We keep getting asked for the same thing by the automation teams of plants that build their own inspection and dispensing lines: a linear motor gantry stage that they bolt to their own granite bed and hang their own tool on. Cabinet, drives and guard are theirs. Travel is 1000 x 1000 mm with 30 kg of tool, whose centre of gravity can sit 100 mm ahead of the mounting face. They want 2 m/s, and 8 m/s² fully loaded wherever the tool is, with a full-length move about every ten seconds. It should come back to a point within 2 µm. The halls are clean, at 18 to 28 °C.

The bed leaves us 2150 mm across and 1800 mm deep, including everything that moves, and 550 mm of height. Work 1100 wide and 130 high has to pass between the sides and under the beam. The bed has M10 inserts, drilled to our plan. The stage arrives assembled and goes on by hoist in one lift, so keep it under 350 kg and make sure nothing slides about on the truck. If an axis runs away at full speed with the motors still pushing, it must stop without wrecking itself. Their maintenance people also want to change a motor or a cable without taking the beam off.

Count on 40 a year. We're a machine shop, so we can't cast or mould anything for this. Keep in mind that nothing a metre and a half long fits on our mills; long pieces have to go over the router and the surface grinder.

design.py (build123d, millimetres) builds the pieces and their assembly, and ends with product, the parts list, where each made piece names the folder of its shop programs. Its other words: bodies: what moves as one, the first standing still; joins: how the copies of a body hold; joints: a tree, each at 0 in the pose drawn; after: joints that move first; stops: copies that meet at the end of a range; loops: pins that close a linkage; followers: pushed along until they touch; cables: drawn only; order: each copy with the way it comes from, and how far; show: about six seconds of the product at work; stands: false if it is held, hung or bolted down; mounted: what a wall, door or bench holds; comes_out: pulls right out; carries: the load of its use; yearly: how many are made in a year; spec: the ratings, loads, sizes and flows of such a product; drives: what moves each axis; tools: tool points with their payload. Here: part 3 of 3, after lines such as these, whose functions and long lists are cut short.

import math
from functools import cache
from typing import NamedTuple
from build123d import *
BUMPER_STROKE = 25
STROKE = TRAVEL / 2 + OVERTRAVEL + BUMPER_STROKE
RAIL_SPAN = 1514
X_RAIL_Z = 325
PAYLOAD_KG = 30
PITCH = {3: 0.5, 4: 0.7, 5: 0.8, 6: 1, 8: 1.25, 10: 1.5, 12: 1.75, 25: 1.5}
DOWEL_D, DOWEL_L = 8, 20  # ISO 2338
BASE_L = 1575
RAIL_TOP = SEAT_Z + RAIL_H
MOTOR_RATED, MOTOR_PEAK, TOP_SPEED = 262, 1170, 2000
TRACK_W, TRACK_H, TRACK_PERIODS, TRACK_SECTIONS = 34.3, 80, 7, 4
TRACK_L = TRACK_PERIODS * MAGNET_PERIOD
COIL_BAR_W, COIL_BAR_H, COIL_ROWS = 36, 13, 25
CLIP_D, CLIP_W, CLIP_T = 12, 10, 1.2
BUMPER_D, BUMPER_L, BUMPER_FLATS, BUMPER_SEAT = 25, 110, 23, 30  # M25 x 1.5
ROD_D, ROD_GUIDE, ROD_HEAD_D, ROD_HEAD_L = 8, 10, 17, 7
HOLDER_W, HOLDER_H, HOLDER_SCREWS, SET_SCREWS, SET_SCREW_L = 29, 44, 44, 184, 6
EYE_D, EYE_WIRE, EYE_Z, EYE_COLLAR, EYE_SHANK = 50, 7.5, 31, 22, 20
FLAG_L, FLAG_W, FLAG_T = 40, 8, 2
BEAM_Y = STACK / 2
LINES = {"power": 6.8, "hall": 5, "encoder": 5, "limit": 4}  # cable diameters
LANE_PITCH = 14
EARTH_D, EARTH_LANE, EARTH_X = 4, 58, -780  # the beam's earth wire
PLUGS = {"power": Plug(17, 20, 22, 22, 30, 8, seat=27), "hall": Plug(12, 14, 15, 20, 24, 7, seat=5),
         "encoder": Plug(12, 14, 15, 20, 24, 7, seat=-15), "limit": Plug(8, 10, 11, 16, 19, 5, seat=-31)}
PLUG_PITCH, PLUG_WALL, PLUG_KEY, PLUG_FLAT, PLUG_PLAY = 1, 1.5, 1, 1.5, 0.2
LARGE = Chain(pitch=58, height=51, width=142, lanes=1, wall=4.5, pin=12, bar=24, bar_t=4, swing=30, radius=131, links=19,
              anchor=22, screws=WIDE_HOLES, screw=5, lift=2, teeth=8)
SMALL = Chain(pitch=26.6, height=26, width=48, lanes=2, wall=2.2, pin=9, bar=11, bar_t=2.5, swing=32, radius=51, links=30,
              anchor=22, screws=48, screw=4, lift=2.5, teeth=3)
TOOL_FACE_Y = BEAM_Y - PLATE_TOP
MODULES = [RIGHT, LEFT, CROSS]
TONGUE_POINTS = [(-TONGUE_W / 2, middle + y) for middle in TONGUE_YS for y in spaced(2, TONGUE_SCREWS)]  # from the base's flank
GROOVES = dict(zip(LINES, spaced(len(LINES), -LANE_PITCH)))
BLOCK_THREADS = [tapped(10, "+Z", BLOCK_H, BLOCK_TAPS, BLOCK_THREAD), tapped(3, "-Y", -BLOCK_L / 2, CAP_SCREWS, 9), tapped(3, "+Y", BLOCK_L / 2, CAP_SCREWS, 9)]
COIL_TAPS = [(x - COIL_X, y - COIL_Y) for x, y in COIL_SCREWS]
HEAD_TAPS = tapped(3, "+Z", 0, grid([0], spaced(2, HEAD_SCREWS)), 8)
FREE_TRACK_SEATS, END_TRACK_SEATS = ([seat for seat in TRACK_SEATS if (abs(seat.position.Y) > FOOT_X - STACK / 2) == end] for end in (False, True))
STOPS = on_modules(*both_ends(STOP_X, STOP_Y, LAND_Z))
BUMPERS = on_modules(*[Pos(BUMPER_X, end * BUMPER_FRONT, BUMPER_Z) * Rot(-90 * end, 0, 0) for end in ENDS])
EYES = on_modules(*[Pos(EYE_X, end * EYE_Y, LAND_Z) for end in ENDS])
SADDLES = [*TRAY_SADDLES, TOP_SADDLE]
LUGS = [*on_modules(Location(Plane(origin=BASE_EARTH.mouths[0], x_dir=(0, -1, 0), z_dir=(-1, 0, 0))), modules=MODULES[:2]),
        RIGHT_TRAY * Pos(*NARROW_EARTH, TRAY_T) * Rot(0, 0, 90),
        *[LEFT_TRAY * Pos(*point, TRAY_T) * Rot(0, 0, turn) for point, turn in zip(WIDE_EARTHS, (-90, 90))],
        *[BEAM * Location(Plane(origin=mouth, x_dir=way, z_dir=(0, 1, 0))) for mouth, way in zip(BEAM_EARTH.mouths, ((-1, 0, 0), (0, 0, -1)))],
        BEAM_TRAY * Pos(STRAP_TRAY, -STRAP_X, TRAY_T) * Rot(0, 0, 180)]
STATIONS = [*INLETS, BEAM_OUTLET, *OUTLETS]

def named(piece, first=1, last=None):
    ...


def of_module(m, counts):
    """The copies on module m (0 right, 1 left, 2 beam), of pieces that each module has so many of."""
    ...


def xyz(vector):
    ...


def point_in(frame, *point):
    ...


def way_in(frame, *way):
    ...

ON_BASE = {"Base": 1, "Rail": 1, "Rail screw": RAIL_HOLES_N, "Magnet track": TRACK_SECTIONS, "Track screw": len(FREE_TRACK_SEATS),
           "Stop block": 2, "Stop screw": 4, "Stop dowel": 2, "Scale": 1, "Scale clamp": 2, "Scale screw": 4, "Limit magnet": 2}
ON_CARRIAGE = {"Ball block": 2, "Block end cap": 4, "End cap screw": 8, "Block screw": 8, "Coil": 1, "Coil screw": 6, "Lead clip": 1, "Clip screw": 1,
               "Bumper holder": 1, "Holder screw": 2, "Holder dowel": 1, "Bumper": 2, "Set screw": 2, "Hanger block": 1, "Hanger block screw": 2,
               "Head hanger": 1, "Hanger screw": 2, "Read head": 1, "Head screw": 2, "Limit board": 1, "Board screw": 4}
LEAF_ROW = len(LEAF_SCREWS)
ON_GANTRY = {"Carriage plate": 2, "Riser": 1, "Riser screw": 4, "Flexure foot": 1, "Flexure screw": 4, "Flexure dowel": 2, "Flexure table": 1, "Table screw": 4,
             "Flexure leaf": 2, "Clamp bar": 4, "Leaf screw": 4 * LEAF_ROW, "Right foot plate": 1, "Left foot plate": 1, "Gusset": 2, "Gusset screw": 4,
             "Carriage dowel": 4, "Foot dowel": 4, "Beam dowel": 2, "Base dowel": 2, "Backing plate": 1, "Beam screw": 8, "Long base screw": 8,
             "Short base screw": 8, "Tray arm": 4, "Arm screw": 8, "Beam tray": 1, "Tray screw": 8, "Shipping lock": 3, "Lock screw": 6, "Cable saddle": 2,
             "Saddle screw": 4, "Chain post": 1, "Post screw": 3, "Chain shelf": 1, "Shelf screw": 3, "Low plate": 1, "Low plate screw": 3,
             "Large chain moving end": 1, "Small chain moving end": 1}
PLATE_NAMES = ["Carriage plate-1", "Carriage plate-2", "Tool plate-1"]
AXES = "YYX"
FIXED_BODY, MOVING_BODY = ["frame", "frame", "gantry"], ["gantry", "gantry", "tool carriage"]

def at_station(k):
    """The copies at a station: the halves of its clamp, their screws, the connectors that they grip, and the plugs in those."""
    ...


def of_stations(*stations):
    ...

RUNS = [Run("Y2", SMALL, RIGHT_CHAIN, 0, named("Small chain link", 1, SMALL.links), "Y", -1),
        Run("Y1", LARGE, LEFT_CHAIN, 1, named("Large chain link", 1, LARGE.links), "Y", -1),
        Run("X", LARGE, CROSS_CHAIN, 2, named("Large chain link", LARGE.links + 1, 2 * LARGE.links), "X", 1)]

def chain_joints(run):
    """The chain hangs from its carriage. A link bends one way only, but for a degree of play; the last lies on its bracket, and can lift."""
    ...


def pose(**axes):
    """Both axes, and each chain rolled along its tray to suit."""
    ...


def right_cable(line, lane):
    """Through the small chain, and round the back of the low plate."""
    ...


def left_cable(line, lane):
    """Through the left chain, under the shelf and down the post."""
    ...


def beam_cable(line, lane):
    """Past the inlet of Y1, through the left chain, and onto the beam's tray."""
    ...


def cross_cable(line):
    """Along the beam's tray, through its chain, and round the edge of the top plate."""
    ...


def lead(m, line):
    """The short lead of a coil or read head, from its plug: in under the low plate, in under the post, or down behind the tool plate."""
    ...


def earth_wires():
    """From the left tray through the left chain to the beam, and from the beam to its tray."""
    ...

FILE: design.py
# Supply, all from the cabinet, which holds the controller, three servo drives and a breaker for each:
#   320 V DC motor bus (230 V AC rectified), 4 A rated and 17 A for a second a drive -> power inlet (20 A) -> power cable (4 x 1 mm2, shielded) -> coil.
#   5 V, 0.1 A a drive -> Hall cable (8 cores) -> three Hall sensors and the thermal switch in the coil -> the drive's commutation and overheat inputs.
#   5 V, 0.2 A a drive -> encoder cable (4 pairs) -> read head -> the drive's feedback input, 0.1 micrometre a count.
#   5 V, 0.03 A a drive -> limit cable (4 cores) -> limit board -> the drive's two limit inputs, pulled up by 2k2.
#     The board holds them low while the way is clear, so a broken core, a loose plug or a lost supply stops the axis.
# Plugs: the shields go through on their shells. No line's plug fits another's socket, and the inlets of X differ from those of Y1 beside them.
# Earth: each base on the bed and each floor tray has a screw and toothed lug for a wire from the cabinet. A wire of 2.5 mm2 goes on from the left
#   tray to the beam, and another from there to the beam's tray. A power cable's fourth core earths its plugs, the coil's bar and its carriage.
#   The seats of lugs, tongues, coils and the beam's base are masked in anodising.
# Stopping: the emergency stop is a safe stop 1. The drives brake at peak force (Y from 2 m/s in 0.17 s and 165 mm, X in 77 mm), and the safety relay
#   cuts their torque after 0.3 s. On a drive fault or a loss of mains, normally closed contactors (24 V coils) drop and short each motor through
#   resistors: 268 N s/m a motor at 8 A, so Y runs out in 0.72 m and X in 0.34 m. What speed is left at the end of the stroke, the bumpers take.
#   The doors of the user's guard stay locked until all axes stand. There are no holding brakes or fans.
# Y2 follows Y1, homed as the beam stands square; a fault on either, or 0.2 mm between them (415 N a motor), stops both.
RIGHT_LANES = dict(zip(LINES, (35, 13, -13, -35)))
LEFT_LANES = {line: 2 * LANE_PITCH - groove for line, groove in GROOVES.items()}
CABLES = [
    *[{"d": d, "finish": "#2a2a2a rubber", "through": through} for line, d in LINES.items() for through in (
        right_cable(line, RIGHT_LANES[line]), left_cable(line, -LEFT_LANES[line]), beam_cable(line, LEFT_LANES[line]), cross_cable(line),
        *[lead(m, line) for m in range(len(MODULES)) if line != "limit"])],
    *[{"d": EARTH_D, "finish": "#4a5a2a rubber", "through": through} for through in earth_wires()],
]


# ---------------------------------------------------------------- order of assembly
def put(names, way, travel, frame=Pos()):
    return {"put": names, "from": xyz(way_in(frame, *way)), "travel": travel}


UP, DOWN, INNER, OUTER, BACK, FRONT = (0, 0, 1), (0, 0, -1), (-1, 0, 0), (1, 0, 0), (0, 1, 0), (0, -1, 0)


def module_steps(m):
    """All that is screwed to a base, and its blocks."""
    def step(piece, way, travel):
        return put(of_module(m, {piece: ON_BASE[piece]}), way, travel, MODULES[m])

    def block(k, end):
        caps = [step for j, way in ((2 * k + 1, FRONT), (2 * k + 2, BACK)) for step in (
            put([f"Block end cap-{j}"], way, 30, MODULES[m]), put(named("End cap screw", 2 * j - 1, 2 * j), way, 40, MODULES[m]))]
        return [{"group": f"block {k + 1}", "steps": [{"put": [f"Ball block-{k + 1}"]}, *caps]}, put([f"@block {k + 1}"], (0, end, 0), 750, MODULES[m])]

    blocks = block(2 * m, -1) + block(2 * m + 1, 1)
    return [step("Rail", UP, 60), step("Rail screw", UP, 80), *blocks, step("Magnet track", INNER, 80), step("Track screw", INNER, 60),
            *[put(of_module(m, {"End track screw": len(END_TRACK_SEATS)}), INNER, 60, MODULES[m])] * (m < 2),
            step("Stop dowel", UP, 30), step("Stop block", UP, 80), step("Stop screw", UP, 70),
            step("Scale", OUTER, 30), step("Scale clamp", OUTER, 30), step("Scale screw", OUTER, 30), step("Limit magnet", OUTER, 30)]


def carriage_steps(m, *more):
    """A carriage is built on the bench, and lowered with its coil into the track; its hanger follows from outside."""
    def step(piece, way, travel):
        return put(of_module(m, {piece: ON_CARRIAGE[piece]}), way, travel, MODULES[m])

    hanger = [{"put": [f"Head hanger-{m + 1}"]}, step("Limit board", INNER, 30), step("Board screw", INNER, 20), step("Read head", DOWN, 50),
              {"put": of_module(m, {"Head screw": 2}), "path": [xyz(way_in(MODULES[m], 0, 0, 12.5)), xyz(way_in(MODULES[m], 30, 0, 0))]}]
    bumpers = [put([f"Bumper-{k + 1}", f"Bumper rod-{k + 1}"], UP, 40, BUMPERS[k]) for k in (2 * m, 2 * m + 1)]
    plate = [{"put": [PLATE_NAMES[m]]}, step("Coil", DOWN, 40), step("Coil screw", UP, 30), step("Lead clip", DOWN, 30), step("Clip screw", DOWN, 30),
             step("Hanger block", DOWN, 40), step("Hanger block screw", UP, 40), *more,
             step("Holder dowel", DOWN, 30), step("Bumper holder", DOWN, 70), step("Holder screw", DOWN, 70), *bumpers, step("Set screw", DOWN, 20)]
    return [{"group": f"carriage {m + 1}", "steps": plate}, put([f"@carriage {m + 1}"], UP, 160, MODULES[m]), step("Block screw", UP, 50),
            {"group": f"hanger {m + 1}", "steps": hanger}, put([f"@hanger {m + 1}"], OUTER, 30, MODULES[m]), step("Hanger screw", OUTER, 25)]


def foot_steps(k, plate):
    return [{"put": [plate]}, put([f"Gusset-{k + 1}"], UP, 40), put(named("Gusset screw", 2 * k + 1, 2 * k + 2), DOWN, 60), put([f"Beam dowel-{k + 1}"], BACK, 30),
            put(named("Foot dowel", 2 * k + 1, 2 * k + 2), DOWN, 30)]


def end_steps(end, screws, first, way=UP, travel=60):
    """A chain's end and its two screws."""
    return [put([end], way, travel), put(named(screws, first, first + 1), UP, 30)]


def link_steps(run):
    """The links, their crossbars open, are snapped in between the ends."""
    return [{"put": run.links[k::2], "in_place": "opened"} for k in (0, 1)]


def lug_steps(first, last):
    return [put([f"{piece}-{k}"], UP, 15, LUGS[k - 1]) for k in range(first, last + 1) for piece in ("Earth lug", "Earth screw")]


def station_steps(k):
    (lower, upper), screws, gripped, mated = at_station(k)
    frame, way = STATIONS[k]
    return [put([lower], UP, 15, frame), put(gripped, UP, 15, frame), put([upper], UP, 15, frame), put(screws, UP, 40, frame),
            *[put(mated, (0, way, 0), 15, frame)] * bool(mated)]


def floor_steps(m, tray):
    """A base takes its tray from below."""
    screws = of_module(m, {"Tongue screw": len(TONGUE_POINTS)})
    return {"group": f"base {m + 1}", "steps": [{"put": [f"Base-{m + 1}"]}, put([tray], DOWN, 30), put(screws, DOWN, 30)]}


def bar_steps(row):
    """The lower (0) or upper (1) clamp bars of the flexure."""
    return [step for k, side in zip((row, row + 2), (INNER, OUTER)) for step in (
        put([f"Clamp bar-{k + 1}"], side, 30), put(named("Leaf screw", LEAF_ROW * k + 1, LEAF_ROW * (k + 1)), side, 30))]


ORDER = [
    floor_steps(0, "Narrow tray-1"), {"put": ["@base 1"]}, floor_steps(1, "Wide tray-1"), put(["@base 2"], UP, 80), *module_steps(0), *module_steps(1),
    *lug_steps(1, 5), *station_steps(0), *station_steps(1), *station_steps(2),
    *carriage_steps(0, put(named("Carriage dowel", 1, 2), UP, 30), put(["Riser-1"], UP, 40),
                    {"group": "right foot", "steps": foot_steps(0, "Right foot plate-1")}, put(["@right foot"], UP, 40),
                    put(named("Riser screw", 1, 4), DOWN, 100), put(["Low plate-1"], OUTER, 60), put(named("Low plate screw", 1, 3), DOWN, 30), *station_steps(4)),
    *carriage_steps(1, put(named("Carriage dowel", 3, 4), UP, 30)),
    {"group": "pinned flexure foot", "steps": [{"put": ["Flexure foot-1"]}, put(named("Flexure dowel", 1, 2), UP, 30)]},
    put(["@pinned flexure foot"], UP, 40), put(named("Flexure screw", 1, 4), UP, 50),
    put(["Flexure leaf-1"], INNER, 30), put(["Flexure leaf-2"], OUTER, 30), *bar_steps(0),
    {"group": "left foot", "steps": [*foot_steps(1, "Left foot plate-1"), put(["Flexure table-1"], DOWN, 30), put(named("Table screw", 1, 4), DOWN, 40)]},
    put(["@left foot"], UP, 40), *bar_steps(1),
    {"group": "beam", "steps": [
        {"put": ["Backing plate-1"]}, put(named("Base dowel", 1, 2), FRONT, 30), put(["Base-3"], FRONT, 40),
        put(named("Long base screw", 1, 8) + named("Short base screw", 1, 8), FRONT, 80), *module_steps(2),
        *carriage_steps(2, put(named("Middle coil screw", 1, 4), FRONT, 30)),
        put(named("Tray arm", 1, 4), DOWN, 30), put(named("Arm screw", 1, 8), DOWN, 40), put(["Beam tray-1"], BACK, 60), put(named("Tray screw", 1, 8), UP, 30)]},
    put(["@beam"], BACK, 250), put(named("Beam screw", 1, 8), BACK, 70), *station_steps(3),
    put(["Chain post-1"], INNER, 40), put(named("Post screw", 1, 3), INNER, 40), *station_steps(5),
    put(["Chain shelf-1"], UP, 30), put(named("Shelf screw", 1, 3), UP, 30),
    put(["Top plate-1"], UP, 30), put(named("Top plate screw", 1, 2), UP, 30), *station_steps(6),
    *end_steps("Small chain fixed end-1", "Small anchor screw", 1, OUTER, 130), *end_steps("Small chain moving end-1", "Small anchor screw", 3),
    *end_steps("Large chain fixed end-1", "Large anchor screw", 1), *end_steps("Large chain moving end-1", "Large anchor screw", 5),
    *end_steps("Large chain fixed end-2", "Large anchor screw", 3), *end_steps("Large chain moving end-2", "Large anchor screw", 7),
    *[step for run in RUNS for step in link_steps(run)],
    *[step for k, place in enumerate(SADDLES) for step in (
        put([f"Cable saddle-{k + 1}"], UP, 15, place), put(named("Saddle screw", 2 * k + 1, 2 * k + 2), UP, 22, place))],
    *lug_steps(6, 8), put(named("Shipping lock", 1, 3), UP, 30), put(named("Lock screw", 1, 6), UP, 30),
    *[put(of_module(m, {"Lifting eye": 2}), UP, 40, MODULES[m]) for m in range(3)],
]

GREY, BLACK = "#6b6b6b anodised aluminium", "#363636 anodised aluminium"
MOTOR = f"ironless linear motor 320 V, {MOTOR_RATED} N rated, {MOTOR_PEAK} N peak, with Hall sensors and thermal switch"
BLOCK = "ball guide block size 45, low, preloaded"
BUMPER = f"hydraulic shock absorber M{BUMPER_D} x {PITCH[BUMPER_D]}, {BUMPER_STROKE} stroke, self-compensating, 340 J in an emergency stop"
# For each line's connectors: rating, poles, poles at the inlet of X, grams
CONNECTORS = {"power": ("630 V 20 A", 4, 7, 60), "hall": ("30 V", 8, "8 X-coded", 20), "encoder": ("30 V", 12, 17, 20), "limit": ("30 V", 4, 6, 8)}
EYE_TURNS = 12 * 360
SHOW_FRAMES, SHOW_REACH = 72, 350


def made(name, finish, material="aluminium 6061-T6"):
    return {name: {"folder": name.lower().replace(" ", "_"), "material": material, "finish": finish}}


def bought(name, finish, material, grams, *threads):
    return {"bought": name, "finish": finish, "material": material, "grams": grams, **({"threads": list(threads)} if threads else {})}


def thread(male, d, start, end, pitch=None):
    return {"male": male, "d": d, "pitch": pitch or PITCH[d], "from": start, "to": end}


def threads_of(*patterns):
    return [thread(False, holes.size, xyz(mouth.position), xyz(point_in(mouth, 0, 0, -holes.depth))) for holes in patterns for mouth in holes.places()]


def connectors(line):
    """An inlet's thread is left free, for the cabinet's cable."""
    plug, (rating, poles, x_poles, grams) = PLUGS[line], CONNECTORS[line]

    def part(kind, count, *threads):
        return bought(f"shielded in-line {kind} M{plug.thread}, {count} poles, {rating}, IP67", "black plastic", "brass C360", grams, *threads)

    male, female = (thread(side, plug.thread, [0, 0, plug.front], [0, 0, plug.front - plug.lap], PLUG_PITCH) for side in (True, False))
    return {f"Y {line} inlet": part("inlet", poles), f"X {line} inlet": part("inlet", x_poles),
            f"{line.title()} plug": part("plug", poles, male), f"{line.title()} socket": part("socket", poles, female)}

# All screws but those of earth lugs, locks and read heads are set with medium threadlocker.
FASTENERS = {
    "Rail screw": "ISO4762 M12x40", "Track screw": "ISO4762 M6x35", "End track screw": "ISO4762 M6x35", "Stop screw": "ISO4762 M8x40", "Scale screw": "ISO7380 M3x12",
    "Block screw": "ISO4762 M10x25", "Coil screw": "ISO4762 M6x16", "Middle coil screw": "ISO4762 M6x16", "Clip screw": "ISO4762 M4x10",
    "Holder screw": "ISO4762 M8x45", "Set screw": f"ISO4026 M5x{SET_SCREW_L}", "Hanger block screw": "ISO4762 M6x25", "Hanger screw": "ISO4762 M4x16",
    "End cap screw": "ISO4762 M3x25", "Board screw": "ISO7380 M3x8", "Riser screw": "ISO4762 M8x70", "Flexure screw": "ISO4762 M8x30",
    "Table screw": "ISO10642 M8x25", "Leaf screw": "ISO4762 M5x16", "Gusset screw": "ISO4762 M8x40", "Beam screw": "ISO4762 M8x50",
    "Long base screw": "ISO4762 M10x60", "Short base screw": "ISO4762 M10x50", "Arm screw": "ISO4762 M6x20", "Tray screw": "ISO10642 M5x20",
    "Tongue screw": "ISO10642 M6x20", "Lock screw": "ISO4762 M8x20", "Saddle screw": "ISO7380 M5x20", "Post screw": "ISO4762 M6x25",
    "Shelf screw": "ISO10642 M6x20", "Top plate screw": "ISO7380 M6x20", "Low plate screw": "ISO10642 M6x20", "Large anchor screw": "ISO10642 M5x12",
    "Small anchor screw": "ISO10642 M4x12", "Plug clamp screw": "ISO4762 M5x35", "Earth screw": "ISO7380 M5x10",
    **{f"{where} dowel": f"ISO2338 {DOWEL_D}x{DOWEL_L}" for where in ("Carriage", "Foot", "Beam", "Base", "Stop", "Holder", "Flexure")},
}

product = {
    "name": "Linear motor XY gantry stage, 1000 mm travel",
    "yearly": 40,
    "pieces": {
        **{k: v for name in ("Base", "Backing plate", "Wide tray", "Narrow tray", "Beam tray", "Stop block", "Gusset", "Riser", "Flexure table", "Clamp bar",
                             "Scale clamp", "Tray arm") for k, v in made(name, GREY).items()},
        **{k: v for name in ("Carriage plate", "Tool plate", "Bumper holder", "Hanger block", "Head hanger", "Flexure foot", "Right foot plate", "Left foot plate",
                             "Chain post", "Chain shelf", "Top plate", "Low plate") for k, v in made(name, BLACK).items()},
        **made("Shipping lock", "zinc steel", "mild steel S235"),
        **made("Plug clamp", "black plastic", "PA12"),
        **made("Flexure leaf", "stainless steel", "stainless spring steel 301"),
        **made("Cable saddle", "black plastic", "acetal (POM)"),
        **made("Limit board", "green", "FR4"),
        "Rail": bought(f"profile guide rail size 45, {BASE_L} long", "#858585 steel", "bearing steel 100Cr6", 16400),
        "Ball block": bought(BLOCK, "steel", "bearing steel 100Cr6", 2000, *threads_of(*BLOCK_THREADS)),
        "Block end cap": bought(BLOCK, "black plastic", "acetal (POM)", 70),
        "Magnet track": bought(MOTOR, "#b4b4b4 nickel", "mild steel S235", round(11.2 * TRACK_L)),
        "Coil": bought(MOTOR, "#9a9a9a aluminium", "copper", 1500, *[thread(False, 6, [x, y, COIL_BAR_H], [x, y, 1]) for x, y in COIL_TAPS]),
        "Scale": bought("optical encoder scale on spar, 20 um pitch, with reference mark", "#b0b0b0 aluminium", "aluminium 6063-T6", 400),
        "Read head": bought("optical encoder read head 5 V, 0.1 um", "black paint", "zinc", 45, *threads_of(HEAD_TAPS)),
        "Head screw": bought("flanged button screw ISO 7380-2, M3 x 12", "blackened steel", "bolt steel 23MnB4", 1, thread(True, 3, [0, 0, 0], [0, 0, -12])),
        "Limit magnet": bought(f"self-adhesive limit magnet {FLAG_L} x {FLAG_W} x {FLAG_T}, south face out", "black", "steel C45", 5),
        "Bumper": bought(BUMPER, "blackened steel", "steel C45", 250, thread(True, BUMPER_D, [0, 0, -ROD_GUIDE], [0, 0, -BUMPER_L])),
        "Bumper rod": bought(BUMPER, "chrome", "hardened shaft steel", 25),
        "Lead clip": bought(f"cushioned P-clip {CLIP_D}, for M4", "black rubber", "stainless steel 304", 4),
        "Lifting eye": bought(f"lifting eye bolt M12, ring {EYE_D}", "zinc steel", "steel C45", 85, thread(True, 12, [0, 0, 0], [0, 0, -EYE_SHANK])),
        **{f"{size} chain {part}": bought(f"energy chain {part}, pitch {chain.pitch}, {chain.lanes * chain.width} x {chain.height}", "#555555 plastic", "PA6-GF30", grams)
           for size, chain, grams in (("Large", LARGE, 90), ("Small", SMALL, 22)) for part in ("link", "fixed end", "moving end")},
        **{name: part for line in LINES for name, part in connectors(line).items()},
        "Earth lug": bought("toothed ring terminal M5, 2.5 to 4 mm2", "tin", "copper", 2),
        **{name: {"bought": size, "finish": "blackened steel"} for name, size in FASTENERS.items()},
    },
    "bodies": {
        "frame": ["Base-1", "Base-2"],
        "gantry": [*of_module(0, ON_CARRIAGE), *of_module(1, ON_CARRIAGE), *of_module(2, ON_BASE), *of_module(0, ON_GANTRY), *of_stations(3, 4, 5),
                   "Large chain fixed end-2", *named("Large anchor screw", 3, 6), *named("Small anchor screw", 3, 4),
                   *named("Earth lug", 6, 8), *named("Earth screw", 6, 8)],
        "tool carriage": [*of_module(2, ON_CARRIAGE), "Tool plate-1", *named("Middle coil screw", 1, 4), "Top plate-1", *named("Top plate screw", 1, 2),
                          "Large chain moving end-2", *named("Large anchor screw", 7, 8), "Cable saddle-3", *named("Saddle screw", 5, 6), *of_stations(6)],
        **{f"rod {k + 1}": [f"Bumper rod-{k + 1}"] for k in range(len(BUMPERS))},
        **{f"eye {k + 1}": [f"Lifting eye-{k + 1}"] for k in range(len(EYES))},
        **{body: [link] for run in RUNS for body, link in zip(run.bodies, run.links)},
    },
    "joins": [
        *[[f"Limit magnet-{k + 1}", f"Scale-{k // 2 + 1}", "glue"] for k in range(6)],
        *[[f"Scale-{m + 1}", f"Base-{m + 1}", "glue"] for m in range(3)],
        *[[f"Carriage dowel-{k + 1}", f"Carriage plate-{k // 2 + 1}", "press"] for k in range(4)],
        *[[f"Foot dowel-{k + 1}", ["Right foot plate-1", "Left foot plate-1"][k // 2], "press"] for k in range(4)],
        ["Beam dowel-1", "Right foot plate-1", "press"], ["Beam dowel-2", "Left foot plate-1", "press"],
        *[[dowel, "Backing plate-1", "press"] for dowel in named("Base dowel", 1, 2)],
        *[[f"Stop dowel-{k + 1}", f"Base-{k // 2 + 1}", "press"] for k in range(len(STOPS))],
        *[[f"Holder dowel-{m + 1}", plate, "press"] for m, plate in enumerate(PLATE_NAMES)],
        *[[dowel, "Flexure foot-1", "press"] for dowel in named("Flexure dowel", 1, 2)],
    ],
    "joints": [
        # The stage is lifted with its locks on, by upright slings from a spreader. Once it is bolted down the locks are parked,
        # and the eyes, which bar the last 110 mm of travel at each end, are screwed out and put away.
        {"name": "Y", "type": "slide", "on": "frame", "moves": "gantry", "at": [RAIL_SPAN / 2, 0, RAIL_TOP], "axis": [0, 1, 0], "range": [-STROKE, STROKE],
         "after": {f"eye {k}": EYE_TURNS for k in (1, 2, 3, 4)}},
        {"name": "X", "type": "slide", "on": "gantry", "moves": "tool carriage", "at": [0, BEAM_Y - RAIL_TOP, X_RAIL_Z], "axis": [1, 0, 0], "range": [-STROKE, STROKE],
         "after": {f"eye {k}": EYE_TURNS for k in (5, 6)}},
        *[{"name": f"eye {k + 1}", "type": "screw", "on": FIXED_BODY[k // 2], "moves": f"eye {k + 1}", "at": xyz(eye.position), "axis": xyz(way_in(eye, *UP)),
           "pitch": PITCH[12], "range": [0, EYE_TURNS], "comes_out": True} for k, eye in enumerate(EYES)],
        *[{"name": f"rod {k + 1}", "type": "slide", "on": MOVING_BODY[k // 2], "moves": f"rod {k + 1}", "at": xyz(place.position), "axis": xyz(way_in(place, *UP)),
           "range": [-BUMPER_STROKE, 0]} for k, place in enumerate(BUMPERS)],
        *[joint for run in RUNS for joint in chain_joints(run)],
    ],
    "loops": [{"between": [run.bodies[0], FIXED_BODY[run.module]], "at": xyz(run.frame.position), "axis": xyz(way_in(run.frame, 0, 1, 0))} for run in RUNS],
    # The controller brakes each axis within its travel. The limit switches end a homing run; an axis that passes them at speed meets its bumper.
    "followers": [{"joint": f"rod {k}", "between": [f"Bumper rod-{k}", f"Stop block-{k}"], "toward": 1} for k in range(1, len(BUMPERS) + 1)],
    "stops": [{"joint": joint, "at": at * STROKE, "between": [f"Bumper rod-{k}", f"Stop block-{k}"]}
              for joint, at, k in (("Y", -1, 1), ("Y", 1, 2), ("Y", 1, 3), ("Y", -1, 4), ("X", 1, 5), ("X", -1, 6))],
    "drives": [{"joint": joint, "by": [f"Magnet track-{m * TRACK_SECTIONS + 2}", f"Coil-{m + 1}"], "rated": MOTOR_RATED, "peak": MOTOR_PEAK, "speed": TOP_SPEED, "brake": False}
               for m, joint in enumerate(AXES)],
    "tools": [{"on": "Tool plate-1", "at": [0, TOOL_FACE_Y, X_RAIL_Z], "payload_kg": PAYLOAD_KG}],
    "cables": CABLES,
    "order": ORDER,
    "show": [{"move": pose(Y=-SHOW_REACH * math.sin(k * math.tau / SHOW_FRAMES), X=SHOW_REACH * math.sin(2 * k * math.tau / SHOW_FRAMES)),
              "seconds": 6 / SHOW_FRAMES, "steady": True} for k in range(1, SHOW_FRAMES + 1)],
    "carries": [{"on": ["Tool plate-1"], "newtons": round(PAYLOAD_KG * 9.81)}],
    "stands": False,
    # The user's screws hold these on a flat bed. The second base is set parallel by running the gantry, and tightened last.
    "mounted": ["Base-1", "Base-2"],
    "spec": {"grams": 300000, "size": [None, BASE_L, None]},
}
